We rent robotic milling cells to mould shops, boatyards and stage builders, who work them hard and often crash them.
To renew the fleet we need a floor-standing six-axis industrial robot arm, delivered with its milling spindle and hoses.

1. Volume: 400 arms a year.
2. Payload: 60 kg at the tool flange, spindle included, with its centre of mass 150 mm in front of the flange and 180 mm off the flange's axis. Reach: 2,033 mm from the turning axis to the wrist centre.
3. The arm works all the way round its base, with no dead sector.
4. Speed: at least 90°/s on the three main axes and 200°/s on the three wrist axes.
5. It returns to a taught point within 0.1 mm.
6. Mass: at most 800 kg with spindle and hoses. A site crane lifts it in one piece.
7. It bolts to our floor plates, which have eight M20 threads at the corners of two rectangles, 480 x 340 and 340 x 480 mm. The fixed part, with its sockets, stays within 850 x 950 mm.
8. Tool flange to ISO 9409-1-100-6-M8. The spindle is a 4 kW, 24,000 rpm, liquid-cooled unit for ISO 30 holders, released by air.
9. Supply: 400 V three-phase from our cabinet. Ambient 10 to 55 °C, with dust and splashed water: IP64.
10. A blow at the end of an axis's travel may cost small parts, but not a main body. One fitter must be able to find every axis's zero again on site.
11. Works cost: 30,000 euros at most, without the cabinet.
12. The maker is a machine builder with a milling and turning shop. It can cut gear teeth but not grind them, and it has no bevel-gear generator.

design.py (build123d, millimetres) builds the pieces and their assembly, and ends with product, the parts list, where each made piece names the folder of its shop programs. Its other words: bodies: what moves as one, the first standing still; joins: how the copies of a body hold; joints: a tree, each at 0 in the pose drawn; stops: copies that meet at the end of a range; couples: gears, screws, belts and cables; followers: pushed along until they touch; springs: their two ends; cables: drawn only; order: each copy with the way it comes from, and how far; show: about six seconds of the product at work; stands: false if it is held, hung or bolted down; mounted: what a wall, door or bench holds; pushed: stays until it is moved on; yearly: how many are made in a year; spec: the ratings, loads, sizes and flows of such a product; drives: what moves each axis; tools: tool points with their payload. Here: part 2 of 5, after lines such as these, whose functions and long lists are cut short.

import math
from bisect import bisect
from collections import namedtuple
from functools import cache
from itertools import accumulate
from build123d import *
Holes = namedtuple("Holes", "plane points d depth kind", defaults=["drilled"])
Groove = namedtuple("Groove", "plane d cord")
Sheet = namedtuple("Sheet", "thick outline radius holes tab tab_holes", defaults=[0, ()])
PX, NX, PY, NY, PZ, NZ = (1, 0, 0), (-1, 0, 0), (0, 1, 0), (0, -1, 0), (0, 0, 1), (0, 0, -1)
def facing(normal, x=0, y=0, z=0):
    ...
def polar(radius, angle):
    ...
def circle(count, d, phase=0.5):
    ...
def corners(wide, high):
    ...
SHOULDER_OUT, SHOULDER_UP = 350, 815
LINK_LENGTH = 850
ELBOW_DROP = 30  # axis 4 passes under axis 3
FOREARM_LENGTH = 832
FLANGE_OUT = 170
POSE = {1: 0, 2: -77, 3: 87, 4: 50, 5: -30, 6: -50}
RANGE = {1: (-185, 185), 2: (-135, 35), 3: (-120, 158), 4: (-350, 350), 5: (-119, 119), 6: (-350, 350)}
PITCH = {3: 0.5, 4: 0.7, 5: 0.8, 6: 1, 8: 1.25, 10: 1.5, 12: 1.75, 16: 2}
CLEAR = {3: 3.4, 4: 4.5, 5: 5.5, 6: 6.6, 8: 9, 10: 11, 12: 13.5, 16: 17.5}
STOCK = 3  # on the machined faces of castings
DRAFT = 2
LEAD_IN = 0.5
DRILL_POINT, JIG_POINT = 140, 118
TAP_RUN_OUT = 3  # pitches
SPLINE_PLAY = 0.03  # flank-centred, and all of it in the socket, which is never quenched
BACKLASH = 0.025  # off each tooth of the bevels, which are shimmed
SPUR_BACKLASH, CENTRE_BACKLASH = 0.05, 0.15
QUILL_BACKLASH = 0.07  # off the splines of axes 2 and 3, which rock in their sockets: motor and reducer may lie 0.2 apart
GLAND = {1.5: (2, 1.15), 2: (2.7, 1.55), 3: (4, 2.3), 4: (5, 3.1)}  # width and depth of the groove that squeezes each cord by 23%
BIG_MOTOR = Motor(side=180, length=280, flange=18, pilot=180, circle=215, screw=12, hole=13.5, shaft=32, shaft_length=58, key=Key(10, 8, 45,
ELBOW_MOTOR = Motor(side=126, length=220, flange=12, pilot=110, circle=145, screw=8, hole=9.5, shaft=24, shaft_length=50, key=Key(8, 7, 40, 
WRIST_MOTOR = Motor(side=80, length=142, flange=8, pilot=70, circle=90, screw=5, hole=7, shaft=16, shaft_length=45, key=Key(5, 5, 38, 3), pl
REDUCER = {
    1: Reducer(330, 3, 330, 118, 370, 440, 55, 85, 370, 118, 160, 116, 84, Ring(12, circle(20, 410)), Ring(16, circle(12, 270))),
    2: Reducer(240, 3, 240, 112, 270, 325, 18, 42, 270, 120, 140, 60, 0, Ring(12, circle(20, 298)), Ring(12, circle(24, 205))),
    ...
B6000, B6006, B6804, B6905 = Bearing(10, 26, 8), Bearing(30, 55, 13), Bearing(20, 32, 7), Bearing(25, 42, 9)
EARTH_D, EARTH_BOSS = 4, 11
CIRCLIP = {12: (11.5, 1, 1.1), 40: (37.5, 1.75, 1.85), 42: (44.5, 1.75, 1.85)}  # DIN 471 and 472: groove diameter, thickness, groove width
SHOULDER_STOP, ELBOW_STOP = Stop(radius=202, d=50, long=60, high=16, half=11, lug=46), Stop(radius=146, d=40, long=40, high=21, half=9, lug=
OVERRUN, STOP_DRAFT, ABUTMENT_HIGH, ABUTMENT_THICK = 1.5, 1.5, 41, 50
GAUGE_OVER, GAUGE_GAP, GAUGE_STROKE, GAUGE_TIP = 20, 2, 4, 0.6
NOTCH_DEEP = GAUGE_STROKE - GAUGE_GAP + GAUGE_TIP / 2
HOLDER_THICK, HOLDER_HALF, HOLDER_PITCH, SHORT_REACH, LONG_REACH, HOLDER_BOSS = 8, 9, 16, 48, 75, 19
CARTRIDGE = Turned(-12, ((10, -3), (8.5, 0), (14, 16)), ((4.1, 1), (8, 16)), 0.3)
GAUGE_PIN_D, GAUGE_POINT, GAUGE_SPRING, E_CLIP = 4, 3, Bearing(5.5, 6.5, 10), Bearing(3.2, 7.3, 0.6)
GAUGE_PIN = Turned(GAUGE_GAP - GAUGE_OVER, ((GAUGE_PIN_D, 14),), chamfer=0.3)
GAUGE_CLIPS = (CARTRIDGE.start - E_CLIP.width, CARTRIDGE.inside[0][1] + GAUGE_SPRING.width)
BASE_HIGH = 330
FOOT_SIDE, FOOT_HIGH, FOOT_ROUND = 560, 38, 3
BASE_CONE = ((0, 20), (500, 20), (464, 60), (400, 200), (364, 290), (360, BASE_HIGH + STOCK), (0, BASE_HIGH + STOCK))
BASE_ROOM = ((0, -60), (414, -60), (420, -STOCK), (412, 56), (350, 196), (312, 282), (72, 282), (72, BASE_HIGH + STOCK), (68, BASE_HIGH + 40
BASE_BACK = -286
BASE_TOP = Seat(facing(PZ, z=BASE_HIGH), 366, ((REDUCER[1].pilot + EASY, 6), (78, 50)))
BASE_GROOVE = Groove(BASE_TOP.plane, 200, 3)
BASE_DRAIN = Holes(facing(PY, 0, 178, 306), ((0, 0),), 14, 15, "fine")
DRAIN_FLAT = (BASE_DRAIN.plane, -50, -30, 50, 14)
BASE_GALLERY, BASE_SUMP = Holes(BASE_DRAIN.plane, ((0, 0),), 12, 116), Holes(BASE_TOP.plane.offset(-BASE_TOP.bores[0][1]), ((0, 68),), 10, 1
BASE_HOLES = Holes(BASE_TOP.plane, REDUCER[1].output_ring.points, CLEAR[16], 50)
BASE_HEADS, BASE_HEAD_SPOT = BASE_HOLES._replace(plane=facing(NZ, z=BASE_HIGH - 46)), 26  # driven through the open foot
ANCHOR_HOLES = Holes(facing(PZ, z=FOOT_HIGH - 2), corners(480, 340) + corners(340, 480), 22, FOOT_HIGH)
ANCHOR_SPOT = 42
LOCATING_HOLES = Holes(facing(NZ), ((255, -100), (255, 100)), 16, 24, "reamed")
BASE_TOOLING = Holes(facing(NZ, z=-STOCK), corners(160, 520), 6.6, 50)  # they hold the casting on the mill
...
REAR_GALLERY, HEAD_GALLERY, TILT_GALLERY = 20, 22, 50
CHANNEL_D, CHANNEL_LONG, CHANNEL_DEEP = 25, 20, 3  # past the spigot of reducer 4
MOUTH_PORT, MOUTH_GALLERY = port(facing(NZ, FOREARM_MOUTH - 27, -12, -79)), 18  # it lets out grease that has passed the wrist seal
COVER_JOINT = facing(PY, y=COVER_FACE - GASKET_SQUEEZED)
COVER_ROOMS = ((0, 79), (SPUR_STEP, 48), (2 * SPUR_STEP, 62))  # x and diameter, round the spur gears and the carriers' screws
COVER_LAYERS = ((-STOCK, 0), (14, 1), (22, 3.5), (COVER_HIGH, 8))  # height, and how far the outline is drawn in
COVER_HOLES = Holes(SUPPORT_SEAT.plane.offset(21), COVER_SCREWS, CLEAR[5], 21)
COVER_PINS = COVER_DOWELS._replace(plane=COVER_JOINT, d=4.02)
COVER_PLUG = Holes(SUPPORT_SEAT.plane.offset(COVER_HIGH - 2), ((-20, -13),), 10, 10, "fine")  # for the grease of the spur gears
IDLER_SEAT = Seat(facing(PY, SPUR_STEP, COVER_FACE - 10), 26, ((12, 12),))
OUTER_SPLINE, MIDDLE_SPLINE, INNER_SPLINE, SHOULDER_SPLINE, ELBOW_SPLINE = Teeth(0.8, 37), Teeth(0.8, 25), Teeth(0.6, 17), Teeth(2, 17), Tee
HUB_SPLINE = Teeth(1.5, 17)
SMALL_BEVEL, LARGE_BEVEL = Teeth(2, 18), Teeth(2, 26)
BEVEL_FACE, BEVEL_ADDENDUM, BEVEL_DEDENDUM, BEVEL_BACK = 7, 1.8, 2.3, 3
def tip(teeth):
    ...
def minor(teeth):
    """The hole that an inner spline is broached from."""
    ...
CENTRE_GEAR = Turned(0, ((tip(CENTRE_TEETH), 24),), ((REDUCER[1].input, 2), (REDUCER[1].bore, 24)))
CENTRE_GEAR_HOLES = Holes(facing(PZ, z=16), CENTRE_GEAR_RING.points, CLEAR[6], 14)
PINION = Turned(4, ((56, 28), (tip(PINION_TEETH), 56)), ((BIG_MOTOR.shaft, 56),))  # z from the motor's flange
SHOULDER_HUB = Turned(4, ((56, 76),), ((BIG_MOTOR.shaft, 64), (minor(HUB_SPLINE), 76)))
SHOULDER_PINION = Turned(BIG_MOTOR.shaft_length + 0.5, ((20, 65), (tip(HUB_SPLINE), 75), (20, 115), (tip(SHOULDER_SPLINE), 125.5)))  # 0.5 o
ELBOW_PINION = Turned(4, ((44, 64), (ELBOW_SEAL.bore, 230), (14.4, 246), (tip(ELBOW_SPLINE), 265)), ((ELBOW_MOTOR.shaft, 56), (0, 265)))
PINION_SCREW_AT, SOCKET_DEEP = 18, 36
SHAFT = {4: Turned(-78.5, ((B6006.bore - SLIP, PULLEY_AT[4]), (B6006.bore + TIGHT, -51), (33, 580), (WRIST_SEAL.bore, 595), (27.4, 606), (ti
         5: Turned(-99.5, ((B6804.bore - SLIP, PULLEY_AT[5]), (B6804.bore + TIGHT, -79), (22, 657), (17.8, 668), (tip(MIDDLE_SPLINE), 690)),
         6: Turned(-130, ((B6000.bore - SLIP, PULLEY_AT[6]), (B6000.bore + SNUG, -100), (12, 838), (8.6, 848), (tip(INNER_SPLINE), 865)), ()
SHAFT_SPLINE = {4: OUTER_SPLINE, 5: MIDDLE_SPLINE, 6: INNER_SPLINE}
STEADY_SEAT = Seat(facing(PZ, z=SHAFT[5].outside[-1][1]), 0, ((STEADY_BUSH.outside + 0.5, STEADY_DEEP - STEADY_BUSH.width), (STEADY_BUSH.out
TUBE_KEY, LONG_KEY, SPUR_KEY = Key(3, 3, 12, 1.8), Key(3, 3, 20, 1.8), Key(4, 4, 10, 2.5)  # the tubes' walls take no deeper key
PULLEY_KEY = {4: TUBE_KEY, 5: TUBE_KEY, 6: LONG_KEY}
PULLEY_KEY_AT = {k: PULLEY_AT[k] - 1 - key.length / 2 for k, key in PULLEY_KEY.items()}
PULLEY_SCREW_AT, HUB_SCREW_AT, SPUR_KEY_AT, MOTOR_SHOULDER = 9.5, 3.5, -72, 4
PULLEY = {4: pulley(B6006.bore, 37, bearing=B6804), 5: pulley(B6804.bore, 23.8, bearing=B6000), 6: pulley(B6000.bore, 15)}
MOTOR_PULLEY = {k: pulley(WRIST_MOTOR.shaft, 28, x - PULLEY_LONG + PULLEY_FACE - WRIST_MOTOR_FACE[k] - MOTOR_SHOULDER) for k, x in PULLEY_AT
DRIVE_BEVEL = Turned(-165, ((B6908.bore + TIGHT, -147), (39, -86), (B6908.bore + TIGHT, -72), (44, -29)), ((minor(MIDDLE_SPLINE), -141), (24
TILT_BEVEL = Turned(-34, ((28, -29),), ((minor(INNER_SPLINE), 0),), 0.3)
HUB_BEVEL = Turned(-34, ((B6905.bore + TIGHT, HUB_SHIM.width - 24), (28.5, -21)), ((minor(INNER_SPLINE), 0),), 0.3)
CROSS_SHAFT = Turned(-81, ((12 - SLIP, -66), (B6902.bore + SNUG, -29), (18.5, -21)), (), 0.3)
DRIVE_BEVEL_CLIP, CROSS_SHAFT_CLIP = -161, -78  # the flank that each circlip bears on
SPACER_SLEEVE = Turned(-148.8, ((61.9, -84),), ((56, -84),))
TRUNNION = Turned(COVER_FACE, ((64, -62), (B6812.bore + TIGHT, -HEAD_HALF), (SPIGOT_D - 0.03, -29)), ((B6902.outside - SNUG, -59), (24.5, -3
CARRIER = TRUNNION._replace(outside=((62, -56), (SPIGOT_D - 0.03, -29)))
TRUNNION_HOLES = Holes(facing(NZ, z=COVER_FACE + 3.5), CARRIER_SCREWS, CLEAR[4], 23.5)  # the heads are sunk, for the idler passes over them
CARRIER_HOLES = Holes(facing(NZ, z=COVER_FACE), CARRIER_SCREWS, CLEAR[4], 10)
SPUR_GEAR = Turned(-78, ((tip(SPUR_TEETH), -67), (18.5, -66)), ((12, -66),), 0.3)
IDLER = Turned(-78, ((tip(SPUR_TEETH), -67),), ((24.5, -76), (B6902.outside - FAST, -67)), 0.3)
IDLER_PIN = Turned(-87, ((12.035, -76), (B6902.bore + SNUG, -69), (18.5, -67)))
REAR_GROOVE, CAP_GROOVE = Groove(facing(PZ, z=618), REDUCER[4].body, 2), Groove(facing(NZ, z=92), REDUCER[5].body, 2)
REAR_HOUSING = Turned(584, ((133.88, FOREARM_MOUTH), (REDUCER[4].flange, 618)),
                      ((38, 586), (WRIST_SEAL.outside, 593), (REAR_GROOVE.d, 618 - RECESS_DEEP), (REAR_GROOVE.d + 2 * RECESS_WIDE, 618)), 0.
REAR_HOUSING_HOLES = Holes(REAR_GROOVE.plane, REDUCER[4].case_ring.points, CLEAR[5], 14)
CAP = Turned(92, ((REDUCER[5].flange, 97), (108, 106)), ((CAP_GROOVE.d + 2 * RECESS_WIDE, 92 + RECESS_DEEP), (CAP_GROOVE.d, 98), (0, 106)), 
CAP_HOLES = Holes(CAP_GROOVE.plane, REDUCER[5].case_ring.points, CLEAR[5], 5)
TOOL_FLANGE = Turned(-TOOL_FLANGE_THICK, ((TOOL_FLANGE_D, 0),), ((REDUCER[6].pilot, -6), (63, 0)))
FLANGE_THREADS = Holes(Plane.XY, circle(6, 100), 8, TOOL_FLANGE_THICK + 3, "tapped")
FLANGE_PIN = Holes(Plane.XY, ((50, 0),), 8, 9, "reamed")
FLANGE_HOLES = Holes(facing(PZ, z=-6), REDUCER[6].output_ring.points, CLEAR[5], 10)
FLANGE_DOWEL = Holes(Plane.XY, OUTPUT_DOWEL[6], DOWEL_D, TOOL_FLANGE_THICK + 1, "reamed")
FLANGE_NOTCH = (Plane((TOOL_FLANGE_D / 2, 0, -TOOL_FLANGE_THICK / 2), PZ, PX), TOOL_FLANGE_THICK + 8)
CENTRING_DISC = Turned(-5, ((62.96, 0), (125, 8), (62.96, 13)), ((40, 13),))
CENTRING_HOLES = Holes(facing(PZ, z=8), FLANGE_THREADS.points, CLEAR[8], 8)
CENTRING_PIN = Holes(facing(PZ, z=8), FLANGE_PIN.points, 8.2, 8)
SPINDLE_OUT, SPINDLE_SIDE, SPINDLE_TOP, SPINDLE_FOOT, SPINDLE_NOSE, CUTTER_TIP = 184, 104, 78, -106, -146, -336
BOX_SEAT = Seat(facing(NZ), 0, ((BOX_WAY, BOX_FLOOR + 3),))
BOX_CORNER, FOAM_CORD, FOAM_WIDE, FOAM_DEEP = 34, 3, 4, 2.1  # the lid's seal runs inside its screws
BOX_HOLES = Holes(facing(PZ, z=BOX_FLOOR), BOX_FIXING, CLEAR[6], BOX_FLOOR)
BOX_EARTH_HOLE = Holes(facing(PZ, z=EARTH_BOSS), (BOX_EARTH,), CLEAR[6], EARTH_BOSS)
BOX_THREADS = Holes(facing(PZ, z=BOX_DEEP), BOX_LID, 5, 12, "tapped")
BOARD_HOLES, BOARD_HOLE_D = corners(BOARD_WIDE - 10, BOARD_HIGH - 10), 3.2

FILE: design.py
MOTOR_SOCKET_AT, MOTOR_SOCKET_CUT, SOCKET_FLANGE = (0, 26), (112, 35), 4
MOTOR_SOCKET_SCREWS = corners(130, 32)
RoundSocket = namedtuple("RoundSocket", "at cut screws")
SPINDLE_SOCKET, DATA_SOCKET = RoundSocket((-46, -28), 36, 32), RoundSocket((50, -28), 24, 25)  # two shell sizes, so that neither takes the other's plug
SOCKET_SCREWS = tuple((x + u, y + v) for (x, y), screws in ((MOTOR_SOCKET_AT, MOTOR_SOCKET_SCREWS), *((s.at, corners(s.screws, s.screws)) for s in (SPINDLE_SOCKET, DATA_SOCKET))) for u, v in screws)
LID = Sheet(LID_THICK, corners(BOX_WIDE, BOX_HIGH), 12, tuple((x, y, CLEAR[5]) for x, y in BOX_LID))
BOARD_LID = LID._replace(holes=LID.holes + tuple((x, y, CLEAR[3]) for x, y in BOARD_HOLES))
CONNECTOR_PLATE = LID._replace(holes=LID.holes + tuple((*s.at, s.cut) for s in (SPINDLE_SOCKET, DATA_SOCKET)))
SOCKET_THREADS = Holes(facing(PZ, z=LID_THICK), SOCKET_SCREWS, 4, LID_THICK + 2, "tapped")
# The ways (x, y, diameter) through the grommets, each as wide as its cable
POWER_WAYS = (*((*polar(ENTRY_R, 36 * k), d) for k, d in enumerate((7, 12, 12, 10, 8, 8, 8, 12, 12), -1)), *((x, y, EARTH_D) for x, y in circle(3, 2 * INNER_R, 0)))
BUNDLE_WAYS = (*POWER_WAYS, *((x, y, UNION_HOSE) for x, y in (polar(ENTRY_R, 288), *circle(3, 2 * INNER_R))))
SIGNAL_WAYS = ((-ENTRY_R, 0, 7), *((*polar(ENTRY_R, side * a), 6) for a in (36, 72, 144) for side in (1, -1)), (0, 0, EARTH_D))
SPINDLE_PLUGS, SPINDLE_PLUG_HIGH, SPINDLE_AIR = ((-42, -34), (-42, -18)), 12, facing(PY, -34, SPINDLE_SIDE / 2 - 2, -96)
SPINDLE_UNIONS = tuple(facing(PY, -36, SPINDLE_SIDE / 2 - 2, z) for z in (14, -4, -22))  # release air, coolant in and out
SPINDLE_RECESSES = ((-42, 22, 12, 8), (-38, 4, 18, 10), (-34, -94, 12, 10))  # in its near side: x, z, width, height

# ---- Frames of the links as they stand
LINK = Pos(SHOULDER_OUT, 0, SHOULDER_UP) * Rot(0, POSE[2], 0)
ARM = LINK * Pos(LINK_LENGTH, 0, 0) * Rot(0, POSE[3], 0) * Pos(0, 0, -ELBOW_DROP)
WRIST = ARM * Pos(FOREARM_LENGTH, 0, 0) * Rot(POSE[4], 0, 0)
TILT = WRIST * Rot(0, POSE[5], 0)
TOOL = TILT * Pos(FLANGE_OUT, 0, 0) * Rot(POSE[6], 0, 0)
FLOOR = Location()


# ---- Features

def turn(profile, plane=Plane.XY, mode=Mode.ADD, blend=0):
    """Revolves points (diameter, height) about the plane's normal; blend rounds the corners between the two end faces."""
    with BuildSketch(Plane(plane.origin, plane.x_dir, -plane.y_dir)) as half:
        with BuildLine():
            Polyline(*[(d / 2, z) for d, z in profile], close=True)
        make_face()
        if blend:
            fillet([v for v in half.vertices() if any(math.dist((v.X, v.Y), (d / 2, z)) < 0.01 for d, z in profile[2:-2])], blend)
    return revolve(half.sketch.faces(), Axis(plane.origin, plane.z_dir), mode=mode)


def rod(d, low, high, plane=Plane.XY, mode=Mode.ADD, bore=0):
    return turn(((bore, low), (d, low), (d, high), (bore, high)), plane, mode)


def boss(plane, d, long, top=STOCK, mode=Mode.ADD):
    """A drafted boss that ends in a face to be machined."""
    turn(((0, top), (d, top), (d + 2 * (long + top) * math.tan(math.radians(DRAFT)), -long), (0, -long)), plane, mode)


def pad(plane, wide, high, radius, long, top=STOCK, mode=Mode.ADD, draft=DRAFT):
    """The same with a rounded rectangle for its face."""
    with BuildSketch(plane.offset(top)) as face:
        RectangleRounded(wide, high, radius)
    grow = (long + top) * math.tan(math.radians(draft))
    with BuildSketch(plane.offset(-long)) as root:
        RectangleRounded(wide + 2 * grow, high + 2 * grow, radius + grow)
    loft([face.sketch.face(), root.sketch.face()], ruled=True, mode=mode)


def spots(holes, lift=0):
    """The plane of each hole of a set."""
    return [Plane(holes.plane.from_local_coords((x, y, lift)), holes.plane.x_dir, holes.plane.z_dir) for x, y in holes.points]


def pitch(holes):
    return {"tapped": PITCH.get(holes.d), "fine": 1 if holes.d <= 10 else 1.5, "extra fine": 1}.get(holes.kind, 0)


def drill(*sets, point=DRILL_POINT):
    for holes in sets:
        d, deep = holes.d, holes.depth
        shape = [(0, 0), (d, 0), (d, -deep)]
        if pitch(holes):
            d, deep = d - pitch(holes), deep + TAP_RUN_OUT * pitch(holes)
            shape += [(d, -holes.depth), (d, -deep)]
        if holes.kind == "reamed" and point != JIG_POINT:
            d, deep = d - 0.2, deep + 1
            shape += [(d, -holes.depth), (d, -deep)]
        bit = turn([*shape, (0, -deep - d / 2 / math.tan(math.radians(point / 2)))], mode=Mode.PRIVATE).solid()
        add([bit.moved(at.location) for at in spots(holes)], mode=Mode.SUBTRACT)


def spot_face(holes, d, high=2 * STOCK):
    """A flat seat or counterbore over each hole."""
    add([Solid.make_cylinder(d / 2, high, at) for at in spots(holes)], mode=Mode.SUBTRACT)


def machine(*seats):
    for seat in seats:
        shape, level = [(0, 2 * STOCK), (seat.d, 2 * STOCK), (seat.d, 0)] if seat.d else [(0, 0)], 0
        if seat.cord:
            d, deep = recess(seat)
            shape, level = shape + [(d, 0), (d, -deep)], -deep
        for k, (d, deep) in enumerate(seat.bores):
            shape += [(d, level)] if k else [(d + 2 * LEAD_IN, level), (d, level - LEAD_IN)]
            shape, level = shape + [(d, -deep)], -deep
        turn([*shape, (0, level)], seat.plane, Mode.SUBTRACT)


def mouth(seat):
    return Groove(seat.plane, round(seat.bores[0][0]), seat.cord)


def recess(seat):
    """Diameter and depth of the step that takes a seat's O-ring."""
    wide, deep = GLAND[seat.cord]
    return mouth(seat).d + 2 * wide, deep


def groove(*grooves):
    for plane, d, cord in grooves:
        wide, deep = GLAND[cord]
        rod(d + 2 * wide, -deep, 0, plane, Mode.SUBTRACT, d)


def skim(plane, x0, y0, x1, y1, high=2 * STOCK):
    """Faces off what stands over a rectangle of the plane."""
    add(Solid.make_box(x1 - x0, y1 - y0, high, plane.shift_origin(plane.from_local_coords((x0, y0)))), mode=Mode.SUBTRACT)


def flatten(flat):
    with BuildSketch(flat.plane) as stroke:
        SlotCenterToCenter(flat.stroke, flat.wide)
    extrude(stroke.sketch, 2 * STOCK, mode=Mode.SUBTRACT)


def notch(plane, long):
    """A 90 degree V along the plane's x, with the round ends that its cutter leaves."""
    r = NOTCH_DEEP + 1
    vee = Face(Wire.make_polygon([plane.from_local_coords((-long / 2, y, z)) for y, z in ((0, -NOTCH_DEEP), (r, 1), (-r, 1))]))
    extrude(vee, long, dir=plane.x_dir, mode=Mode.SUBTRACT)
    for x in (-long / 2, long / 2):
        turn(((0, -NOTCH_DEEP), (2 * r, 1), (0, 1)), Plane(plane.from_local_coords((x, 0)), plane.y_dir, plane.z_dir), Mode.SUBTRACT)


def block(plane, outline, long):
    """A lug or abutment with that outline on the plane, which widens toward its root."""
    with BuildSketch(plane) as top:
        Polygon(*outline, align=None)
    with BuildSketch(plane.offset(-long)) as root:
        Polygon(*outline, align=None)
        offset(amount=long * math.tan(math.radians(STOP_DRAFT)), kind=Kind.INTERSECTION)
    loft([top.sketch.face(), root.sketch.face()], ruled=True)


def abutment(seat, stop, *faces):
    """Cast from the parting up, between two faces: each is a buffer's thread, and how far behind it the face lies."""
    top, draft, outline = seat.plane.offset(ABUTMENT_HIGH), math.radians(STOP_DRAFT), []
    for (thread, behind), way in zip(faces, (1, -1)):
        behind += (ABUTMENT_HIGH - stop.high) * math.tan(draft) / math.cos(draft)
        outline += [tuple(top.to_local_coords(thread.plane.from_local_coords((side * way * stop.d / 2, 0, -behind))))[:2] for side in (-1, 1)]
    block(top, outline, ABUTMENT_HIGH - CASE_FACE)


def holder_pad(threads):
    """Two bosses for a cartridge's holder, on a pad that rises from the parting."""
    first, second = spots(threads, -5)
    pad(first.shift_origin((first.origin + second.origin) / 2), 44, 42, 10, -first.origin.Y, top=0)
    for at in spots(threads):
        boss(at, HOLDER_BOSS, 8)


def section(along, at, low, high, near, far, fullness, parting):
    """A closed outline across "x" or "z": low to high on the other of the two, near to far on y, drafted from the parting."""
    middle, half, halves = (low + high) / 2, (high - low) / 2, []
    point = (lambda u, y, w=at: Vector(w, y, u)) if along == "x" else (lambda u, y, w=at: Vector(u, y, w))
    for depth in (far - parting, near - parting):
        lean = abs(depth) * math.tan(math.radians(1.5))
        turns = [k * math.pi / 400 for k in range(401)]
        rise = [math.sin(t) ** (2 / fullness) if 0 < k < 400 else 0 for k, t in enumerate(turns)]
        fine = [point(middle + (half - lean * r) * math.copysign(abs(math.cos(t)) ** (2 / fullness), math.cos(t)), parting + depth * r) for t, r in zip(turns, rise)]
        run = [0, *accumulate((b - a).length for a, b in zip(fine, fine[1:]))]
        marks = [(bisect(run, run[-1] * k / 14) - 1, run[-1] * k / 14) for k in range(1, 14)]
        points = [fine[0], *(fine[i] + (fine[i + 1] - fine[i]) * ((s - run[i]) / (run[i + 1] - run[i])) for i, s in marks), fine[-1]]
        ways = [point(-lean, way * depth, 0).normalized() * (run[-1] / 14) for way in (1, -1)]
        halves.append(Edge.make_spline(points, ways, parameters=list(range(15)), scale=False))
    return Wire(halves)


def sculpt(rows, along="x", parting=0, ruled=False):
    """A smooth body through rows of sections."""
    add(Solid.make_loft([section(along, *row, parting) for row in rows], ruled))


def oval(plane, r0, r1, long):
    """Two arcs and their tangents, on the plane."""
    angle = math.degrees(math.acos((r0 - r1) / long))
    (x0, y0), (x1, y1) = polar(r0, angle), polar(r1, angle)
    with BuildSketch(plane) as outline:
        with BuildLine():
            ThreePointArc((x0, y0), (-r0, 0), (x0, -y0))
            Line((x0, -y0), (long + x1, -y1))
            ThreePointArc((long + x1, -y1), (long + r1, 0), (long + x1, y1))
            Line((long + x1, y1), (x0, y0))
        make_face()
    return outline.sketch.face()


def stepped(start, steps, chamfer, way=1, least=0.4):
    """Points (diameter, z) of a stepped outside (way 1) or bore (way -1), with the ends and every step over least chamfered."""
    points, z0 = [], start
    for k, (d, z1) in enumerate(steps):
        for z, other, inward in ((z0, k - 1, 1), (z1, k + 1, -1)):
            rise = way * (d - steps[other][0]) if 0 <= other < len(steps) else math.inf
            c = min(chamfer, rise / 5) if d and rise > least else 0
            points += [(d - way * 2 * c, z), (d, z + inward * c)][::inward] if c else [(d, z)]
        z0 = z1
    return points


def profiles(piece, bevel=None):
    """The outside and the bore of a turned piece; a bevel gear's blank ends in its head."""
    outside, inside = stepped(piece.start, piece.outside, piece.chamfer), piece.inside or ((0, 0),)
    if bevel:
        r, toe, a = bevel.module * bevel.count / 2, bevel_toe(bevel), BEVEL_ADDENDUM / math.sqrt(2)
        outside = outside[:-2] + [(piece.outside[-1][0], -r - BEVEL_BACK), (2 * (r - BEVEL_BACK), -r - BEVEL_BACK), (2 * (r + a), a - r), (2 * toe * (r + a), toe * (a - r))]
        recess, floor = bevel_recess(bevel)
        return outside, stepped(piece.start, (*inside[:-1], (inside[-1][0], floor)), piece.chamfer, -1, 6) + [(recess, floor), (recess, outside[-1][1])]
    return outside, stepped(piece.start, (*inside[:-1], (inside[-1][0], outside[-1][1])), min(piece.chamfer, LEAD_IN), -1)


def lathe(piece, bevel=None):
    outside, inside = profiles(piece, bevel)
    turn(outside + inside[::-1])


def half_tooth(module, count, r, thinned):
    """Half the angle, in degrees, of a 20 degree involute tooth at radius r."""
    pitch_r, involute = module * count / 2, lambda a: math.tan(a) - a
    base_r = pitch_r * math.cos(math.radians(20))
    return math.degrees((math.pi * module / 2 - thinned) / (2 * pitch_r) + involute(math.radians(20)) - involute(math.acos(min(base_r / r, 1))))


def thinning(teeth):
    """What comes off each tooth for backlash; the teeth of the wrist's splines stay full."""
    return {SPUR_TEETH: SPUR_BACKLASH, PINION_TEETH: CENTRE_BACKLASH, CENTRE_TEETH: CENTRE_BACKLASH,
            HUB_SPLINE: QUILL_BACKLASH, SHOULDER_SPLINE: QUILL_BACKLASH, ELBOW_SPLINE: QUILL_BACKLASH}.get(teeth, 0)


def tooth_gaps(teeth, low, high):
    """Cuts spur teeth into a round blank; a tooth stands on +x."""
    m, n = teeth
    root, base, top = m * (n / 2 - 1.25), m * n / 2 * math.cos(math.radians(20)), m * (n / 2 + 1.2)
    at = lambda r, side: polar(r, side * (180 / n - half_tooth(m, n, r, thinning(teeth))))
    with BuildSketch() as gap:
        with BuildLine():
            for side in (1, -1):
                ThreePointArc(at(max(root, base), side), at(m * n / 2, side), at(top, side))
                if root < base:
                    Line(at(root, side), at(base, side))
            Line(at(root, 1), at(root, -1))
            Line(at(top, 1), at(top, -1))
        make_face()
    extrude([Pos(0, 0, low) * Rot(0, 0, (k + 0.5) * 360 / n) * gap.sketch.face() for k in range(n)], high - low, dir=PZ, mode=Mode.SUBTRACT)


def socket_outline(teeth):
    m, n = teeth
    low, high = minor(teeth) / 2 - 0.1, tip(teeth) / 2 + 0.15
    radii = [low + (high - low) * k / 4 for k in range(5)]
    return [polar(r, k * 360 / n + side * half_tooth(m, n, r, -SPLINE_PLAY)) for k in range(n) for side in (-1, 1) for r in radii[::-side]]


def spline_socket(teeth, low, high):
    extrude(Face(Wire.make_polygon([(x, y, low) for x, y in socket_outline(teeth)])), high - low, dir=PZ, mode=Mode.SUBTRACT)


def bevel_toe(teeth):
    """The teeth's size at their small end, as a share of that at the large end."""
    return 1 - BEVEL_FACE * math.sqrt(2) / (teeth.module * teeth.count)


def bevel_flank(teeth, height, side):
    """A point of the flank of the gap on +x, at the large end, so far over the pitch cone."""
    m, n = teeth.module, teeth.count * math.sqrt(2)
    u, v = polar(m * n / 2 + height, side * (180 / n - half_tooth(m, n, m * n / 2 + height, BACKLASH)))
    return Vector(u / math.sqrt(2), v, u / math.sqrt(2) - m * teeth.count)


def bevel_recess(teeth):
    """Diameter and z of the hollow inside the small ends of the teeth."""
    root = bevel_flank(teeth, -BEVEL_DEDENDUM, 0) * bevel_toe(teeth)
    return round(2 * root.X + 0.5), round(root.Z - 0.8)


def bevel_arc(teeth, side):
    return Edge.make_three_point_arc(*(bevel_flank(teeth, h, side) for h in (-BEVEL_DEDENDUM, 0, BEVEL_ADDENDUM + 0.4)))


def bevel_teeth(teeth):
    left, right = bevel_arc(teeth, 1), bevel_arc(teeth, -1)
    heel = Wire([left, Edge.make_line(left @ 1, right @ 1), right, Edge.make_line(right @ 0, left @ 0)])
    gap = Solid.make_loft([heel.scale(f, about=(0, 0, 0)) for f in (1.1, bevel_toe(teeth) - 0.12)], ruled=True)
    add([Rot(0, 0, k * 360 / teeth.count) * gap for k in range(teeth.count)], mode=Mode.SUBTRACT)


def key_floor(key, d, z):
    return Plane((d / 2 - key.sunk, 0, z), PZ, PX)


def key_shape(key, d, z, mode):
    """A parallel key, or its seat, on +x of a shaft."""
    with BuildSketch(key_floor(key, d, z)) as outline:
        SlotOverall(key.length, key.width)
    extrude(outline.sketch, key.high, mode=mode)


def keyway_top(key, d):
    return d / 2 + key.high - key.sunk + 0.2


def keyway(key, d, low, high):
    add(Solid.make_box(keyway_top(key, d), key.width, high - low, Plane((0, -key.width / 2, low))), mode=Mode.SUBTRACT)


def set_screw_thread(hub, bore, z, size):
    return Holes(facing(PY, 0, hub / 2, z), ((0, 0),), size, (hub - bore) / 2 + 2.5, "tapped")


def tab_plane(sheet):
    """The inner face of a sheet's tab: x along the fold, y up."""
    start, along = Vector(sheet.outline[-1]), (Vector(sheet.outline[0]) - Vector(sheet.outline[-1])).normalized()
    return Plane(start + along.cross(Vector(PZ)) * 1.5 * sheet.thick, along, along.cross(Vector(PZ)))


def tab_threads(sheet):
    return Holes(tab_plane(sheet).offset(sheet.thick), tuple(h[:2] for h in sheet.tab_holes), 6, sheet.thick + 3, "tapped")


def web(sheet):
    folded = [Vector(sheet.outline[k]) for k in (0, -1) if sheet.tab]
    with BuildSketch() as flat:
        Polygon(*sheet.outline, align=None)
        fillet([v for v in flat.vertices() if all((Vector(v) - end).length > 0.01 for end in folded)], sheet.radius)
        for x, y, d in sheet.holes:
            with Locations((x, y)):
                Circle(d / 2, mode=Mode.SUBTRACT)
    return flat.sketch


def fold(sheet):
    """The web, and its tab on an inner radius of one and a half thicknesses."""
    t, r = sheet.thick, 1.5 * sheet.thick
    extrude(web(sheet), t, dir=PZ)
    if sheet.tab:
        tab = tab_plane(sheet)
        with BuildSketch(Plane(Vector(sheet.outline[0]), tab.z_dir, -tab.x_dir)) as edge:
            with BuildLine():
                CenterArc((0, r + t), r + t, -90, 90)
                CenterArc((0, r + t), r, -90, 90)
                Polyline((r + t, r + t), (r + t, sheet.tab), (r, sheet.tab), (r, r + t))
                Line((0, 0), (0, t))
            make_face()
        extrude(edge.sketch, math.dist(sheet.outline[0], sheet.outline[-1]), dir=-tab.x_dir)
        drill(tab_threads(sheet))


# ---- Castings: each is its outer form less its core, then machined

@cache
def base_form():
    with BuildPart() as form:
        pad(facing(PZ, z=FOOT_HIGH), FOOT_SIDE - 4, FOOT_SIDE - 4, 60, FOOT_HIGH + STOCK, top=0)
        fillet(form.edges().group_by(Axis.Z)[-1], FOOT_ROUND)
        pad(facing(PZ, BASE_BACK + 64, 0, BASE_PAD_TOP), 131, BOX_WIDE + 6, 8, BASE_PAD_TOP + STOCK, top=0, draft=1)  # housing behind the connector box
        fillet(form.edges().group_by(Axis.Z)[-1], BASE_PAD_ROUND)
        turn(BASE_CONE, blend=60)
        for angle in (45, 135):  # ribs toward the anchors
            with BuildSketch(Plane.XY.offset(FOOT_HIGH - 5)):
                SlotOverall(690, 30, rotation=angle)
            with BuildSketch(Plane.XY.offset(BASE_HIGH - 50)):
                SlotOverall(350, 18, rotation=angle)
            loft(ruled=True)
        pad(facing(PZ, 30 - STOP_PIN_OUT, 0, BASE_HIGH - 4), 124, 84, 30, 96, top=0, draft=1)  # block of the stop pin
        boss(STOP_PIN_SEAT.plane, STOP_PIN_SEAT.d - 4, 10)
        pad(facing(PZ, BASE_HOLDER.plane.origin.X - 18, 0, BASE_HIGH - 4), 40, 36, 6, 200, top=0, draft=1)
    return form.part


@cache
def base_core():
    with BuildPart() as core:
        turn(BASE_ROOM, blend=10)
        pad(facing(NX, BASE_BACK, 0, 122), 140, 176, 20, 140, top=-24)
        pad(facing(PZ, -170, 0, 282), 72, 44, 16, 90, top=0)  # pocket in the stop pin's block
        rod(STOP_PIN_CORE, -130, 40, STOP_PIN_SEAT.plane)  # a bent pin is driven out through it
        add(rod(BOX_WAY, -30, 10, BASE_PAD, Mode.PRIVATE) & base_form())
        with BuildSketch(BULKHEAD) as window:
            RectangleRounded(*BULKHEAD_WINDOW, 10)
        add(extrude(window.sketch, 30, both=True, mode=Mode.PRIVATE) & base_form())
    return core.part


def make_base():
    with BuildPart() as base:
        add(base_form())
        add(base_core(), mode=Mode.SUBTRACT)
        skim(facing(NZ), -300, -300, 300, 300)
        skim(BASE_PAD, -110, -90, 110, 170, 10)
        skim(*DRAIN_FLAT, 10)
        machine(BASE_TOP, STOP_PIN_SEAT)
        groove(BASE_GROOVE)
        skim(*HOLDER_FLAT)
        spot_face(ANCHOR_HOLES, ANCHOR_SPOT)
        spot_face(BASE_HEADS, BASE_HEAD_SPOT)
        drill(BASE_HOLES, ANCHOR_HOLES, LOCATING_HOLES, BASE_SUMP)
        drill(BASE_BOX_THREADS, BULKHEAD_THREADS, BASE_WEEP, BASE_HOLDER, BASE_DRAIN, BASE_GALLERY, BASE_TOOLING, BASE_TOOLING_HEADS, point=JIG_POINT)
    return base.part


@cache
def column_form():
    foot, floor = COLUMN_FOOT - STOCK / 2, COLUMN_FLOOR + STOCK
    with BuildPart() as form:
        sculpt(COLUMN_ROWS, "z")
        turn(((0, foot), (452, foot), (452, 470), (424, 500), (0, 505)))
        with BuildSketch(facing(PZ, -MOTOR_1_OUT, 0, foot)) as table:  # table of motor 1
            Polygon((-96, -98), (96, -98), (96, 98), (-96, 98), (-100, 0), align=None)
            fillet(table.vertices().filter_by(lambda v: abs(v.Y) > 1), 20)
        extrude(amount=floor - foot)
        turn(((0, foot), (LEDGE_D, foot), (LEDGE_D, foot + 40), (LEDGE_D - 12, foot + 44), (0, foot + 48)), facing(PZ, LEDGE_OUT))  # ledge of the trailing stop
        with BuildSketch(facing(PZ, 270, 0, foot + 10)):  # its rib
            Ellipse(90, 16)
        with BuildSketch(facing(PZ, 300, 0, 610)):
            Ellipse(90, 14)
        loft()
        boss(SHOULDER_SEAT.plane, 340, 100)
        boss(facing(PY, SHOULDER_OUT, 132, SHOULDER_UP), 330, 100)
        abutment(SHOULDER_SEAT, SHOULDER_STOP, (SHOULDER_BUFFERS[0], 0), (SHOULDER_BUFFERS[0], ABUTMENT_THICK))
        abutment(SHOULDER_SEAT, SHOULDER_STOP, (SHOULDER_BUFFERS[1], ABUTMENT_THICK), (SHOULDER_BUFFERS[1], 0))
        holder_pad(COLUMN_HOLDER)
        for x, z in COLUMN_EYES.points[::2]:
            turn(((0, -11), (56, -11), (60, 0), (56, 11), (0, 11)), facing(PY, x + 12, 0, z - 3.5))
        for x, z in COLUMN_LUGS:
            for side in (1, -1):
                pad(facing(PY if side > 0 else NY, x, side * LUG_OUT, z), 38, 30, 6, 100, top=0)
        pad(COLUMN_BOX_SEAT.plane, BOX_WIDE - 30, BOX_HIGH - 24, 20, 150)
    return form.part


@cache
def column_core():
    shoulder = facing(PY, SHOULDER_OUT, 0, SHOULDER_UP)
    with BuildPart() as core:
        sculpt(COLUMN_ROOM, "z", ruled=True)
        turn(((0, -150), (336, -150), (336, -102), (304, -86), (304, 0), (326, 20), (326, 150), (0, 150)), shoulder, Mode.SUBTRACT)  # wall of the tunnel
        with BuildSketch(facing(PZ, WELL_FRONT - 200, 0, COLUMN_FLOOR + STOCK)):
            RectangleRounded(400, WELL_WIDE, 80)
        extrude(amount=WELL_HIGH)
        rod(BOX_WAY - 2 * STOCK, -110, 50, COLUMN_BOX_SEAT.plane)
        bore = REDUCER[2].body - 2 * STOCK
        turn(((0, -200), (bore - 4, -200), (bore, -141), (bore, 4), (64, 4), (64, MOTOR_2_FACE + STOCK), (286, MOTOR_2_FACE + STOCK), (298, 135), (294, 195), (0, 195)), shoulder, blend=5)
        turn(((0, -54), (20, -54), (230, -54), (230, 3), (20, 3), (0, 3)), facing(PY, SHOULDER_OUT + 42, 0, SHOULDER_UP + 14), blend=12)  # oil pocket
        bore = REDUCER[1].body - 2 * STOCK
        turn(((0, 350), (bore, 350), (bore, 450), (330, 456), (320, 484), (78, 484), (78, 530), (0, 530)), blend=4)  # gear chamber
    return core.part


def make_column():
    with BuildPart() as column:
        add(column_form())
        add(column_core(), mode=Mode.SUBTRACT)
        skim(COLUMN_SEAT.plane, -260, -240, 420, 240)
        machine(COLUMN_SEAT, MOTOR_1_SEAT, TUBE_SEAT, SHOULDER_SEAT, MOTOR_2_SEAT, COLUMN_BOX_SEAT, *POST_SEATS)
        groove(*MOTOR_GROOVES)
        rod(SHOULDER_SEAT.d, 1, 20, SHOULDER_SEAT.plane, Mode.SUBTRACT)
        spot_face(COLUMN_HOLDER, HOLDER_BOSS + 3)
        spot_face(COLUMN_PLUGS[0], PLUG_SPOT)
        flatten(POST_FLAT)
        drill(COLUMN_THREADS, MOTOR_1_THREADS, POST_THREADS, SHOULDER_THREADS, MOTOR_2_THREADS, COLUMN_BOX_THREADS)
        drill(TRAIL_THREAD, *COLUMN_PLUGS, COLUMN_HOLDER)
        drill(COLUMN_TOOLING, COLUMN_EYES, *SHOULDER_BUFFERS, point=JIG_POINT)
    return column.part


def link_layer(y_root, y_head, at_ends, at_waist):
    """The link arm's outline on a plane that slopes from shoulder to elbow."""
    slope = math.atan2(y_head - y_root, LINK_LENGTH)
    long, r0, r1 = LINK_LENGTH / math.cos(slope), LINK_ROOT_R - at_ends, LINK_HEAD_R - at_ends
    root, head = Vector(polar(r0, 68)), Vector(long, 0) + Vector(polar(r1, 98))
    with BuildSketch(Plane((0, y_root, 0), (math.cos(slope), math.sin(slope), 0), (math.sin(slope), -math.cos(slope), 0))) as layer:
        with BuildLine():
            waist = [(x, half - at_ends - (at_waist - at_ends) * math.sin(math.pi * x / LINK_LENGTH)) for x, half in LINK_WAIST]
            flank = Spline(root, *waist, head, tangents=(polar(1, -22), polar(1, 8)))
            mirror(flank, Plane.XZ)
            ThreePointArc(root, (-r0, 0), (root.X, -root.Y))
            ThreePointArc(head, (long + r1, 0), (head.X, -head.Y))
        make_face()
    return layer.sketch.face()

@cache
def link_arm_form():
    with BuildPart() as form:
        for layers in (LINK_OUTER, LINK_INNER):
            loft([link_layer(*layer) for layer in layers])
        for seat in (ROOT_SEAT, HEAD_SEAT):
            boss(seat.plane, seat.d - 10, 8)
        for plane, stop in LUGS:
            block(plane, [polar(stop.radius + r, angle) for r, angle in corners(stop.d, 2 * stop.half)], stop.lug + 10)
        for at in spots(CLAMP_THREADS[0]) + spots(CLAMP_THREADS[1]):
            boss(at, 18, 14, top=2)
        for holes, d in ((ROOT_HOLES, ROOT_POCKET), (HEAD_HOLES, HEAD_POCKET)):  # pockets for the screw rings
            turn(((0, 2), (20, 2), (d, 2), (d + 24, 100), (0, 100)), holes.plane, Mode.SUBTRACT, blend=3)
        with BuildSketch(HEAD_HOLES.plane):  # raised pad in the elbow's pocket
            SlotArc(Edge.make_circle(50, start_angle=-32, end_angle=22), 22)
        extrude(amount=8, taper=10)
        pad(*POCKET_RIB, 1.5, 0, top=4, draft=10)
        boss(LINK_EARTH.plane, 18, 6, top=2)
        for (x, _, z), d in ((LINK_EYE.plane.origin - Vector(0, 0, 4), LINK_EYE_D), ((LINK_NIB_AT, 0, 0), LINK_NIB_D)):  # lifting eye, and the nib over the elbow
            turn(((0, -9), (d - 3, -9), (d, 0), (d - 3, 9), (0, 9)), facing(PY, x, LINK_PARTING, z))
    return form.part


@cache
def link_arm_core():
    with BuildPart() as core:
        sculpt(LINK_ROOM, parting=LINK_PARTING - 14)
        for seat in CORE_PLUG_SEATS:
            boss(seat.plane, 52, 24, top=50)
    return core.part


def make_link_arm():
    with BuildPart() as link:
        add(link_arm_form())
        add(link_arm_core(), mode=Mode.SUBTRACT)
        machine(ROOT_SEAT, HEAD_SEAT, *CORE_PLUG_SEATS)
        for threads in (*CLAMP_THREADS, LINK_EARTH):
            spot_face(threads, 20)
        for holes, (inner, outer) in ((ROOT_HOLES, ROOT_TRACK), (HEAD_HOLES, HEAD_TRACK)):
            rod(outer, 0, STOCK, holes.plane, Mode.SUBTRACT, inner)
        for vee in LINK_NOTCHES:
            notch(*vee)
        drill(ROOT_HOLES, HEAD_HOLES, LINK_EARTH, LINK_EYE, *CLAMP_THREADS, *LINK_TOOLING)
        skim(facing(NX, LINK_GATE, LINK_PARTING), -60, -40, 20, 40)
    return link.part


@cache
def forearm_form():
    with BuildPart() as form:
        sculpt(FOREARM_ROWS)
        pad(FACET, *FACET_SIZE, 10, 0, top=20, mode=Mode.SUBTRACT)
        pad(BACK_EAR, BACK_EAR_THICK, BACK_EAR_HIGH, 2, BACK_EAR.origin.Y, top=0, draft=1.5)
        turn(ELBOW_BARREL, facing(PY, z=ELBOW_DROP), blend=40)
        turn(((0, -44), (154, -44), (166, -24), (166, STOCK), (0, STOCK)), MOUTH_SEAT.plane)
        abutment(ELBOW_SEAT, ELBOW_STOP, *((thread, 0) for thread in ELBOW_BUFFERS))
        block(ELBOW_SEAT.plane.offset(-2), [polar(128 + r, sum(RANGE[3]) / 2 + angle) for r, angle in corners(24, 22)], -CASE_FACE - 2)  # its web to the barrel
        holder_pad(ELBOW_HOLDER)
        turn(((0, -9), (2 * KEEL_R - 8, -9), (2 * KEEL_R, 0), (2 * KEEL_R - 8, 9), (0, 9)), facing(PY, KEEL_AT[0], 0, KEEL_AT[1]))
        for at in spots(DECK_THREADS):
            turn(((0, STOCK), (26, STOCK), (48, -58), (0, -58)), at)
        for at in spots(SADDLE_THREADS[0]) + spots(SADDLE_THREADS[1]):
            turn(((0, STOCK), (15, STOCK), (20, -18), (0, -18)), at)
        for side in (PY, NY):  # foot under the hose clamp
            pad(facing(side, *SADDLE_THREADS[0].plane.origin + Vector(0, 22 * side[1], -9.5)), 44, 16, 3, 22, top=0)
        turn(((0, -42), (20, -42), (REDUCER[3].body - 9, -42), (REDUCER[3].body - 5, 10), (0, 10)), ELBOW_SEAT.plane, Mode.SUBTRACT, blend=4)
    return form.part


@cache
def forearm_core():
    with BuildPart() as core:
        sculpt(FOREARM_ROOM)
        for radius, long in ELBOW_ROOM:
            extrude(Face(Wire.make_circle(radius, facing(PY, 0, -70, ELBOW_DROP))) & Face.make_rect(200, 300, facing(PY, 57, -70, ELBOW_DROP)), long)
        rod(128, -50, 70, MOUTH_SEAT.plane)
        boss(MOTOR_3_SEAT.plane, 96, 70, top=50)
        rod(42, -30, 10, BACK_SEAT.plane)
        with BuildSketch(facing(NX, FOREARM_BACK - STOCK)):  # the step for the belt housing
            Polygon((ELBOW_WEB, -156), (0, -160), (MOTOR_3_FACE + 14, -154), (MOTOR_3_FACE + 14, 124), (0, 130), (ELBOW_WEB, 126), align=None)
        extrude(amount=80)
    return core.part


def make_forearm():
    with BuildPart() as forearm:
        add(forearm_form())
        add(forearm_core(), mode=Mode.SUBTRACT)
        skim(BACK_SEAT.plane, ELBOW_WEB + 4, -160, MOTOR_3_FACE + 14, 130)
        machine(ELBOW_SEAT, MOTOR_3_SEAT, MOUTH_SEAT, BACK_SEAT)
        for threads, d in zip(SADDLE_THREADS, SADDLE_SPOTS):
            spot_face(threads, d, ABUTMENT_HIGH)
        spot_face(DECK_THREADS, 36)
        for threads in (ELBOW_HOLDER, MOUTH_HOLDER):
            spot_face(threads, HOLDER_BOSS + 6)
        for hole, d, deep in (*((hole, PLUG_SPOT, ELBOW_GALLERY) for hole in ELBOW_PORTS), (MOUTH_PORT, PORT_SPOT, MOUTH_GALLERY)):
            spot_face(hole, d)
            drill(hole, gallery(hole, deep))
        drill(ELBOW_THREADS, ELBOW_HOLDER, MOUTH_HOLDER, MOTOR_3_THREADS, FOREARM_EARTH, DECK_THREADS, *SADDLE_THREADS)
        drill(*ELBOW_BUFFERS, KEEL_HOLE, MOUTH_THREADS, BACK_THREADS, BACK_DOWELS, RETAINER_THREADS, SHAFT_ROOM, point=JIG_POINT)
    return forearm.part


def belt_outline():
    with BuildSketch() as outline:
        Polygon(*BELT_OUTLINE, align=None)
        fillet(outline.vertices(), BELT_CORNER)
    return outline.sketch.face()


@cache
def belt_housing_form():
    face = BELT_JOINT.origin.X + STOCK
    with BuildPart() as form:
        side, (y, z) = WRIST_MOTOR.side + 2, WRIST_MOTOR_AT[6]
        pad(facing(NX, WRIST_MOTOR_FACE[6], y), side - 2, side + 2 * z, 9, face - WRIST_MOTOR_FACE[6])
        pad(WRIST_MOTOR_SEATS[4].plane, side, side, 9, face - WRIST_MOTOR_FACE[4])
        pad(BELT_WINDOWS[4].plane.shift_origin(BELT_WINDOWS[4].plane.origin - Vector(0, 16, 0)), WINDOW_D + 46, WINDOW_D + 14, 20, face - WRIST_MOTOR_FACE[4])
        pad(facing(NX, WRIST_MOTOR_FACE[6]), *BELT_HUMP, face - WRIST_MOTOR_FACE[6])
        (y, z), top = WRIST_MOTOR_AT[4], WRIST_MOTOR_FACE[4] + 2
        pad(Plane((top, y / 2, z / 2), (0, y, z), NX), BELT_SPAN[4] - 20, 74, 4, face - top, top=0)  # tunnel of the long belt
        extrude(facing(NX, face) * belt_outline(), BELT_FLANGE + STOCK + 2, taper=DRAFT)
    return form.part


@cache
def belt_housing_core():
    with BuildPart() as core:
        for k, at in WRIST_MOTOR_AT.items():
            with BuildSketch(facing(PX, WRIST_MOTOR_FACE[k] + 9)):
                SlotCenterPoint((at[0] / 2, at[1] / 2), at, BELT_POCKET[k])
            extrude(amount=FOREARM_BACK + 20 - WRIST_MOTOR_FACE[k])
            boss(WRIST_MOTOR_SEATS[k].plane, 62, 12, top=25)
    return core.part


def make_belt_housing():
    with BuildPart() as housing:
        add(belt_housing_form())
        add(belt_housing_core(), mode=Mode.SUBTRACT)
        for land in BELT_HOUSING_LANDS:
            skim(*land, 40)
        machine(*WRIST_MOTOR_SEATS.values(), *BELT_WINDOWS.values())
        spot_face(BELT_HOUSING_HOLES, 12)
        drill(BELT_HOUSING_HOLES, BELT_HOUSING_DOWELS, *WRIST_MOTOR_THREADS.values())
    return housing.part


@cache
def wrist_body_form():
    with BuildPart() as form:
        turn(NECK, facing(PX), blend=3)
        turn(WRIST_HEAD, facing(PY))
        with BuildSketch():
            Polygon(*NECK_WEB, align=None)
        extrude(amount=NECK_WEB_THICK / 2, both=True, taper=5)
    return form.part


@cache
def wrist_body_core():
    with BuildPart() as core:
        turn(NECK_ROOM, facing(PX))
        turn(((0, -75), (35, -75), (35, 20), (50, 21), (50, 80), (0, 80)), facing(PY))
    return core.part


def make_wrist_body():
    groove_d, _, groove_wide = CIRCLIP[B6905.outside]
    with BuildPart() as body:
        add(wrist_body_form())
        add(wrist_body_core(), mode=Mode.SUBTRACT)
        machine(NECK_SEAT, DISC_SEAT, TRUNNION_SEAT, NOSE_SEAT)
        rod(groove_d, -NOSE_GROOVE, groove_wide - NOSE_GROOVE, NOSE_SEAT.plane, Mode.SUBTRACT)
        rod(NECK_SEAT.d, -WRIST_FLANGE - BACK_FACE_HIGH, -WRIST_FLANGE, NECK_SEAT.plane, Mode.SUBTRACT, NECK_TRACK)
        with BuildSketch(DISC_SEAT.plane.offset(-WRIST_FLANGE)):
            SlotArc(Edge.make_circle((DISC_TRACK + DISC_CUTTER) / 2, start_angle=-DISC_SWEEP, end_angle=DISC_SWEEP), DISC_CUTTER)
        extrude(amount=-BACK_FACE_HIGH, mode=Mode.SUBTRACT)
        for vee in WRIST_NOTCHES:
            notch(*vee)
        spot_face(HEAD_PORT, PORT_SPOT)
        drill(NECK_HOLES, NECK_DOWEL, DISC_HOLES, DISC_DOWEL, TRUNNION_THREADS, HEAD_PORT, gallery(HEAD_PORT, HEAD_GALLERY))
    return body.part


@cache
def tilt_housing_form():
    with BuildPart() as form:
        sculpt(BRIDGE_ROWS)
        turn(((0, -22), (120, -22), (130, -12), (130, STOCK), (0, STOCK)), TILT_SEAT.plane)
        turn(((0, -48), (2 * CHEEK_R - 12, -48), (2 * CHEEK_R, -34), (2 * CHEEK_R, STOCK), (0, STOCK)), CHEEK_SEAT.plane, blend=12)
        extrude(oval(SUPPORT_SEAT.plane.offset(STOCK), COVER_R, COVER_END_R, COVER_LONG), 32, dir=PY)
        pad(facing(NZ, 0, CHEEK_GAUGE.origin.Y - 4, -CHEEK_GAUGE_R - 11), 24, 11, 3, 32, top=0)  # ear for the cartridge of axis 5
    return form.part


@cache
def tilt_housing_core():
    with BuildPart() as core:
        with BuildSketch(facing(PY, y=-FORK_HALF)) as gap:  # the neck swings between the cheeks, and the bridge stops it just past the range
            Polygon((-90, -80), (91, -80), (47, 0), (91, 80), (-90, 80), align=None)
            fillet(gap.vertices().sort_by_distance((47, 0))[0], 24)
        extrude(amount=2 * FORK_HALF)
        turn(((0, -105), (67, -105), (67, -2), (106, -2), (117, 20), (117, FORK_HALF), (100, FORK_HALF), (100, 125), (0, 125)), facing(PY))
        turn(((0, 64), (30, 64), (38, 72), (38, 160), (0, 160)), facing(PX))
        rod(33, -62, 40, CARRIER_SEAT.plane)
    return core.part


def make_tilt_housing():
    with BuildPart() as housing:
        add(tilt_housing_form())
        add(tilt_housing_core(), mode=Mode.SUBTRACT)
        skim(SUPPORT_SEAT.plane, -64, -64, 128, 64)
        machine(CHEEK_SEAT, SUPPORT_SEAT, CARRIER_SEAT, TILT_SEAT)
        spot_face(CHEEK_GAUGE_THREAD, 16)
        flatten(FINGER_FLAT)
        for hole in TILT_PORTS:
            spot_face(hole, PORT_SPOT)
            drill(hole, gallery(hole, TILT_GALLERY))
        drill(CHEEK_THREADS, CARRIER_THREADS, TILT_THREADS, COVER_THREADS, COVER_DOWELS, DRIVER_HOLES, CHEEK_GAUGE_THREAD, FINGER_THREADS)
    return housing.part


@cache
def gear_cover_form():
    with BuildPart() as form:
        loft([oval(SUPPORT_SEAT.plane.offset(high), COVER_R - inset, COVER_END_R - inset, COVER_LONG) for high, inset in COVER_LAYERS])
    return form.part


@cache
def gear_cover_core():
    with BuildPart() as core:
        for x, d in COVER_ROOMS[::2]:
            turn(((0, 18), (d - 12, 18), (d, 6), (d, -24), (0, -24)), facing(NY, x, COVER_FACE))
        rod(COVER_ROOMS[1][1], -24, 17, facing(NY, SPUR_STEP, COVER_FACE))
        turn(((0, 8), (18, 8), (20, 17), (20, 20), (0, 20)), facing(NY, SPUR_STEP, COVER_FACE), Mode.SUBTRACT)  # boss of the idler
    return core.part


def make_gear_cover():
    with BuildPart() as cover:
        add(gear_cover_form())
        add(gear_cover_core(), mode=Mode.SUBTRACT)
        skim(COVER_JOINT, -64, -64, 128, 64)
        machine(IDLER_SEAT)
        spot_face(COVER_HOLES, 10, 8)
        spot_face(COVER_PLUG, 15)
        drill(COVER_HOLES, COVER_PINS, COVER_PLUG)
    return cover.part


@cache
def junction_box_form():
    rim = facing(PZ, z=BOX_DEEP)
    with BuildPart() as form:
        pad(rim, BOX_WIDE, BOX_HIGH, 12, BOX_DEEP + STOCK, draft=1.5)
        pad(facing(NZ, z=BOX_FLOOR + 2), BOX_WIDE - 2 * BOX_WALL - 3, BOX_HIGH - 2 * BOX_WALL - 3, BOX_CORNER - 1.5, BOX_DEEP, top=0, mode=Mode.SUBTRACT, draft=1.5)
        boss(spots(BOX_EARTH_HOLE)[0], 15, 3, top=2)
    return form.part


def foam_line(out=0):
    """The middle of a box's rim, or a line so far outside it."""
    with BuildSketch(BOX_THREADS.plane) as line:
        RectangleRounded(BOX_WIDE - BOX_WALL + 2 * out, BOX_HIGH - BOX_WALL + 2 * out, BOX_CORNER + BOX_WALL / 2 + out)
    return line.sketch.face()


def make_junction_box():
    with BuildPart() as box:
        add(junction_box_form())
        for plane in (facing(NZ), BOX_THREADS.plane):
            skim(plane, -100, -80, 100, 80)
        machine(BOX_SEAT)
        extrude(foam_line(FOAM_WIDE / 2) - foam_line(-FOAM_WIDE / 2), FOAM_DEEP, dir=NZ, mode=Mode.SUBTRACT)
        spot_face(BOX_HOLES, 14)
        spot_face(BOX_EARTH_HOLE, 18)
        drill(BOX_HOLES, BOX_EARTH_HOLE, BOX_THREADS)
    return box.part


# ---- Turned pieces and gears

def turned(piece, *holes):
    with BuildPart() as part:
        lathe(piece)
        drill(*holes)
    return part.part


def make_stop_pin():
    return turned(STOP_PIN)


def make_guide_tube():
    return turned(GUIDE_TUBE)


def make_rear_housing():
    floor = REAR_HOUSING.inside[1][1]
    with BuildPart() as housing:
        lathe(REAR_HOUSING)
        for hole, side in zip(REAR_PORTS, (1, -1)):
            rod(CHANNEL_D, floor, floor + CHANNEL_LONG, facing(PZ, y=side * ((REAR_GROOVE.d - CHANNEL_D) / 2 + CHANNEL_DEEP)), Mode.SUBTRACT)
            spot_face(hole, REAR_SPOT)
            drill(hole, gallery(hole, REAR_GALLERY))
        drill(REAR_HOUSING_HOLES)
    return housing.part


def make_spacer_sleeve():
    return turned(SPACER_SLEEVE)


def make_trunnion():
    with BuildPart() as trunnion:
        lathe(TRUNNION)
        spot_face(TRUNNION_HOLES, 8)
        drill(TRUNNION_HOLES)
    return trunnion.part


def make_carrier():
    return turned(CARRIER, CARRIER_HOLES)


def make_idler_pin():
    return turned(IDLER_PIN)


def make_cap():
    return turned(CAP, CAP_HOLES, CAP_PORT)


def make_cartridge():
    return turned(CARTRIDGE)


def make_gauge_pin():
    with BuildPart() as pin:
        lathe(GAUGE_PIN)
        turn(((GAUGE_TIP, 0), (2 * GAUGE_PIN_D, 0), (2 * GAUGE_PIN_D - GAUGE_TIP, 2 * GAUGE_POINT)), facing(PZ, z=GAUGE_PIN.start), Mode.SUBTRACT)
        for z in GAUGE_CLIPS:
            rod(GAUGE_PIN_D + 1, z, z + E_CLIP.width + 0.1, mode=Mode.SUBTRACT, bore=E_CLIP.bore)
    return pin.part


def make_gauge_spring():
    return make_washer(GAUGE_SPRING)


def make_buffer_post():
    return turned(BUFFER_POST)


def make_centring_disc():
    return turned(CENTRING_DISC, CENTRING_HOLES, CENTRING_PIN)


def make_tool_flange():
    with BuildPart() as flange:
        lathe(TOOL_FLANGE)
        spot_face(FLANGE_HOLES, 9.5)
        drill(FLANGE_HOLES, FLANGE_THREADS, FLANGE_PIN, FLANGE_DOWEL)
        notch(*FLANGE_NOTCH)
    return flange.part


def make_centre_gear():
    with BuildPart() as gear:
        lathe(CENTRE_GEAR)
        spot_face(CENTRE_GEAR_HOLES, 11, 8)
        drill(CENTRE_GEAR_HOLES)
        tooth_gaps(CENTRE_TEETH, *toothed(CENTRE_GEAR, CENTRE_TEETH))
    return gear.part


def toothed(piece, teeth):
    """From where to where a turned piece has the diameter of those teeth."""
    ends = [piece.start, *(z for _, z in piece.outside)]
    k = [d for d, _ in piece.outside].index(tip(teeth))
    return ends[k], ends[k + 1]


def pinion_thread(piece):
    return set_screw_thread(piece.outside[0][0], piece.inside[0][0], PINION_SCREW_AT, 6)


def keyway_relief(piece, motor):
    """A cross hole for the broach to run out in, where the bore is blind."""
    hub = piece.outside[0][0]
    return [Holes(facing(PX, hub / 2, 0, motor.shaft_length - 1), ((0, 0),), motor.key.width + 2, (hub - motor.shaft) / 2 + 4)] if piece.inside[1:] else []


def motor_pinion(piece, teeth, motor):
    with BuildPart() as pinion:
        lathe(piece)
        keyway(motor.key, motor.shaft, piece.start, motor.shaft_length)
        drill(pinion_thread(piece), *keyway_relief(piece, motor))
        tooth_gaps(teeth, *toothed(piece, teeth))
    return pinion.part


def make_pinion():
    return motor_pinion(PINION, PINION_TEETH, BIG_MOTOR)


def make_shoulder_hub():
    with BuildPart() as hub:
        lathe(SHOULDER_HUB)
        keyway(BIG_MOTOR.key, BIG_MOTOR.shaft, SHOULDER_HUB.start, BIG_MOTOR.shaft_length)
        drill(pinion_thread(SHOULDER_HUB), *keyway_relief(SHOULDER_HUB, BIG_MOTOR))
        spline_socket(HUB_SPLINE, *(z for _, z in SHOULDER_HUB.inside))
    return hub.part


def make_shoulder_pinion():
    with BuildPart() as pinion:
        lathe(SHOULDER_PINION)
        for teeth in (HUB_SPLINE, SHOULDER_SPLINE):
            tooth_gaps(teeth, *toothed(SHOULDER_PINION, teeth))
    return pinion.part


def make_elbow_pinion():
    return motor_pinion(ELBOW_PINION, ELBOW_SPLINE, ELBOW_MOTOR)


def drive_shaft(axis):
    with BuildPart() as shaft:
        lathe(SHAFT[axis])
        key_shape(PULLEY_KEY[axis], SHAFT[axis].outside[0][0], PULLEY_KEY_AT[axis], Mode.SUBTRACT)
        tooth_gaps(SHAFT_SPLINE[axis], *toothed(SHAFT[axis], SHAFT_SPLINE[axis]))
    return shaft.part


def make_outer_shaft():
    return drive_shaft(4)


def make_middle_shaft():
    with BuildPart() as shaft:
        add(drive_shaft(5))
        machine(STEADY_SEAT)
    return shaft.part

def make_inner_shaft():
    return drive_shaft(6)


def pulley_holes(piece):
    """A motor's pulley has its set screw in the hub; a shaft's has it sunk under one tooth."""
    bore = piece.inside[0][0]
    if piece in MOTOR_PULLEY.values():
        return [set_screw_thread(piece.outside[0][0], bore, HUB_SCREW_AT, 4)]
    return [Holes(facing(PY, 0, PULLEY_D / 2, PULLEY_SCREW_AT), ((0, 0),), CLEAR[4], (PULLEY_D - bore) / 2 - 7), set_screw_thread(bore + 14, bore, PULLEY_SCREW_AT, 4)]


def belt_pulley(piece, key):
    """HTD 5M pulley with one rim; its mate has the rim on the belt's other side."""
    with BuildPart() as wheel:
        lathe(piece)
        keyway(key, piece.inside[0][0], 0, piece.inside[0][1])
        drill(*pulley_holes(piece), point=JIG_POINT)
        with BuildSketch(Plane.XY.offset(piece.outside[-1][1])):
            with PolarLocations(PULLEY_D / 2, PULLEY_TEETH, 180 / PULLEY_TEETH):
                SlotOverall(2 * GROOVE_DEEP, GROOVE_WIDE)
        extrude(amount=-PULLEY_FACE, mode=Mode.SUBTRACT)
    return wheel.part


def make_outer_pulley():
    return belt_pulley(PULLEY[4], PULLEY_KEY[4])


def make_middle_pulley():
    return belt_pulley(PULLEY[5], PULLEY_KEY[5])


def make_inner_pulley():
    return belt_pulley(PULLEY[6], PULLEY_KEY[6])


def make_motor_pulley():
    return belt_pulley(MOTOR_PULLEY[6], WRIST_MOTOR.key)


def make_long_motor_pulley():
    return belt_pulley(MOTOR_PULLEY[5], WRIST_MOTOR.key)


def circlip_groove(d, flank):
    groove_d, _, wide = CIRCLIP[round(d)]
    rod(d + 2, flank - wide, flank, mode=Mode.SUBTRACT, bore=groove_d)


def splined_bevel(piece, teeth, spline, clip=None):
    with BuildPart() as gear:
        lathe(piece, teeth)
        if clip:
            circlip_groove(piece.outside[0][0], clip)
        bevel_teeth(teeth)
        spline_socket(spline, piece.start, piece.inside[0][1])
    return gear.part


def make_drive_bevel():
    return splined_bevel(DRIVE_BEVEL, LARGE_BEVEL, MIDDLE_SPLINE, DRIVE_BEVEL_CLIP)


def make_tilt_bevel():
    return splined_bevel(TILT_BEVEL, LARGE_BEVEL, INNER_SPLINE)


def make_hub_bevel():
    return splined_bevel(HUB_BEVEL, SMALL_BEVEL, INNER_SPLINE)


def make_cross_shaft():
    with BuildPart() as shaft:
        lathe(CROSS_SHAFT, SMALL_BEVEL)
        circlip_groove(CROSS_SHAFT.outside[0][0], CROSS_SHAFT_CLIP)
        key_shape(SPUR_KEY, CROSS_SHAFT.outside[0][0], SPUR_KEY_AT, Mode.SUBTRACT)
        bevel_teeth(SMALL_BEVEL)
    return shaft.part


def make_spur_gear():
    with BuildPart() as gear:
        lathe(SPUR_GEAR)
        keyway(SPUR_KEY, SPUR_GEAR.inside[0][0], SPUR_GEAR.start, SPUR_GEAR.inside[0][1])
        tooth_gaps(SPUR_TEETH, *toothed(SPUR_GEAR, SPUR_TEETH))
    return gear.part


def make_idler():
    with BuildPart() as gear:
        lathe(IDLER)
        tooth_gaps(SPUR_TEETH, *toothed(IDLER, SPUR_TEETH))
    return gear.part


# ---- Milled and folded pieces, and the board

def trailing_stop_outline():
    with BuildSketch() as outline:
        SlotCenterPoint((-TRAIL_FINGER / 2, 0), (0, 0), TRAIL_WIDE)
        Circle(TRAIL_PIN + 1)
        fillet(outline.vertices().filter_by(lambda v: abs(v.X) < TRAIL_PIN), 8)
    return outline.sketch.face()
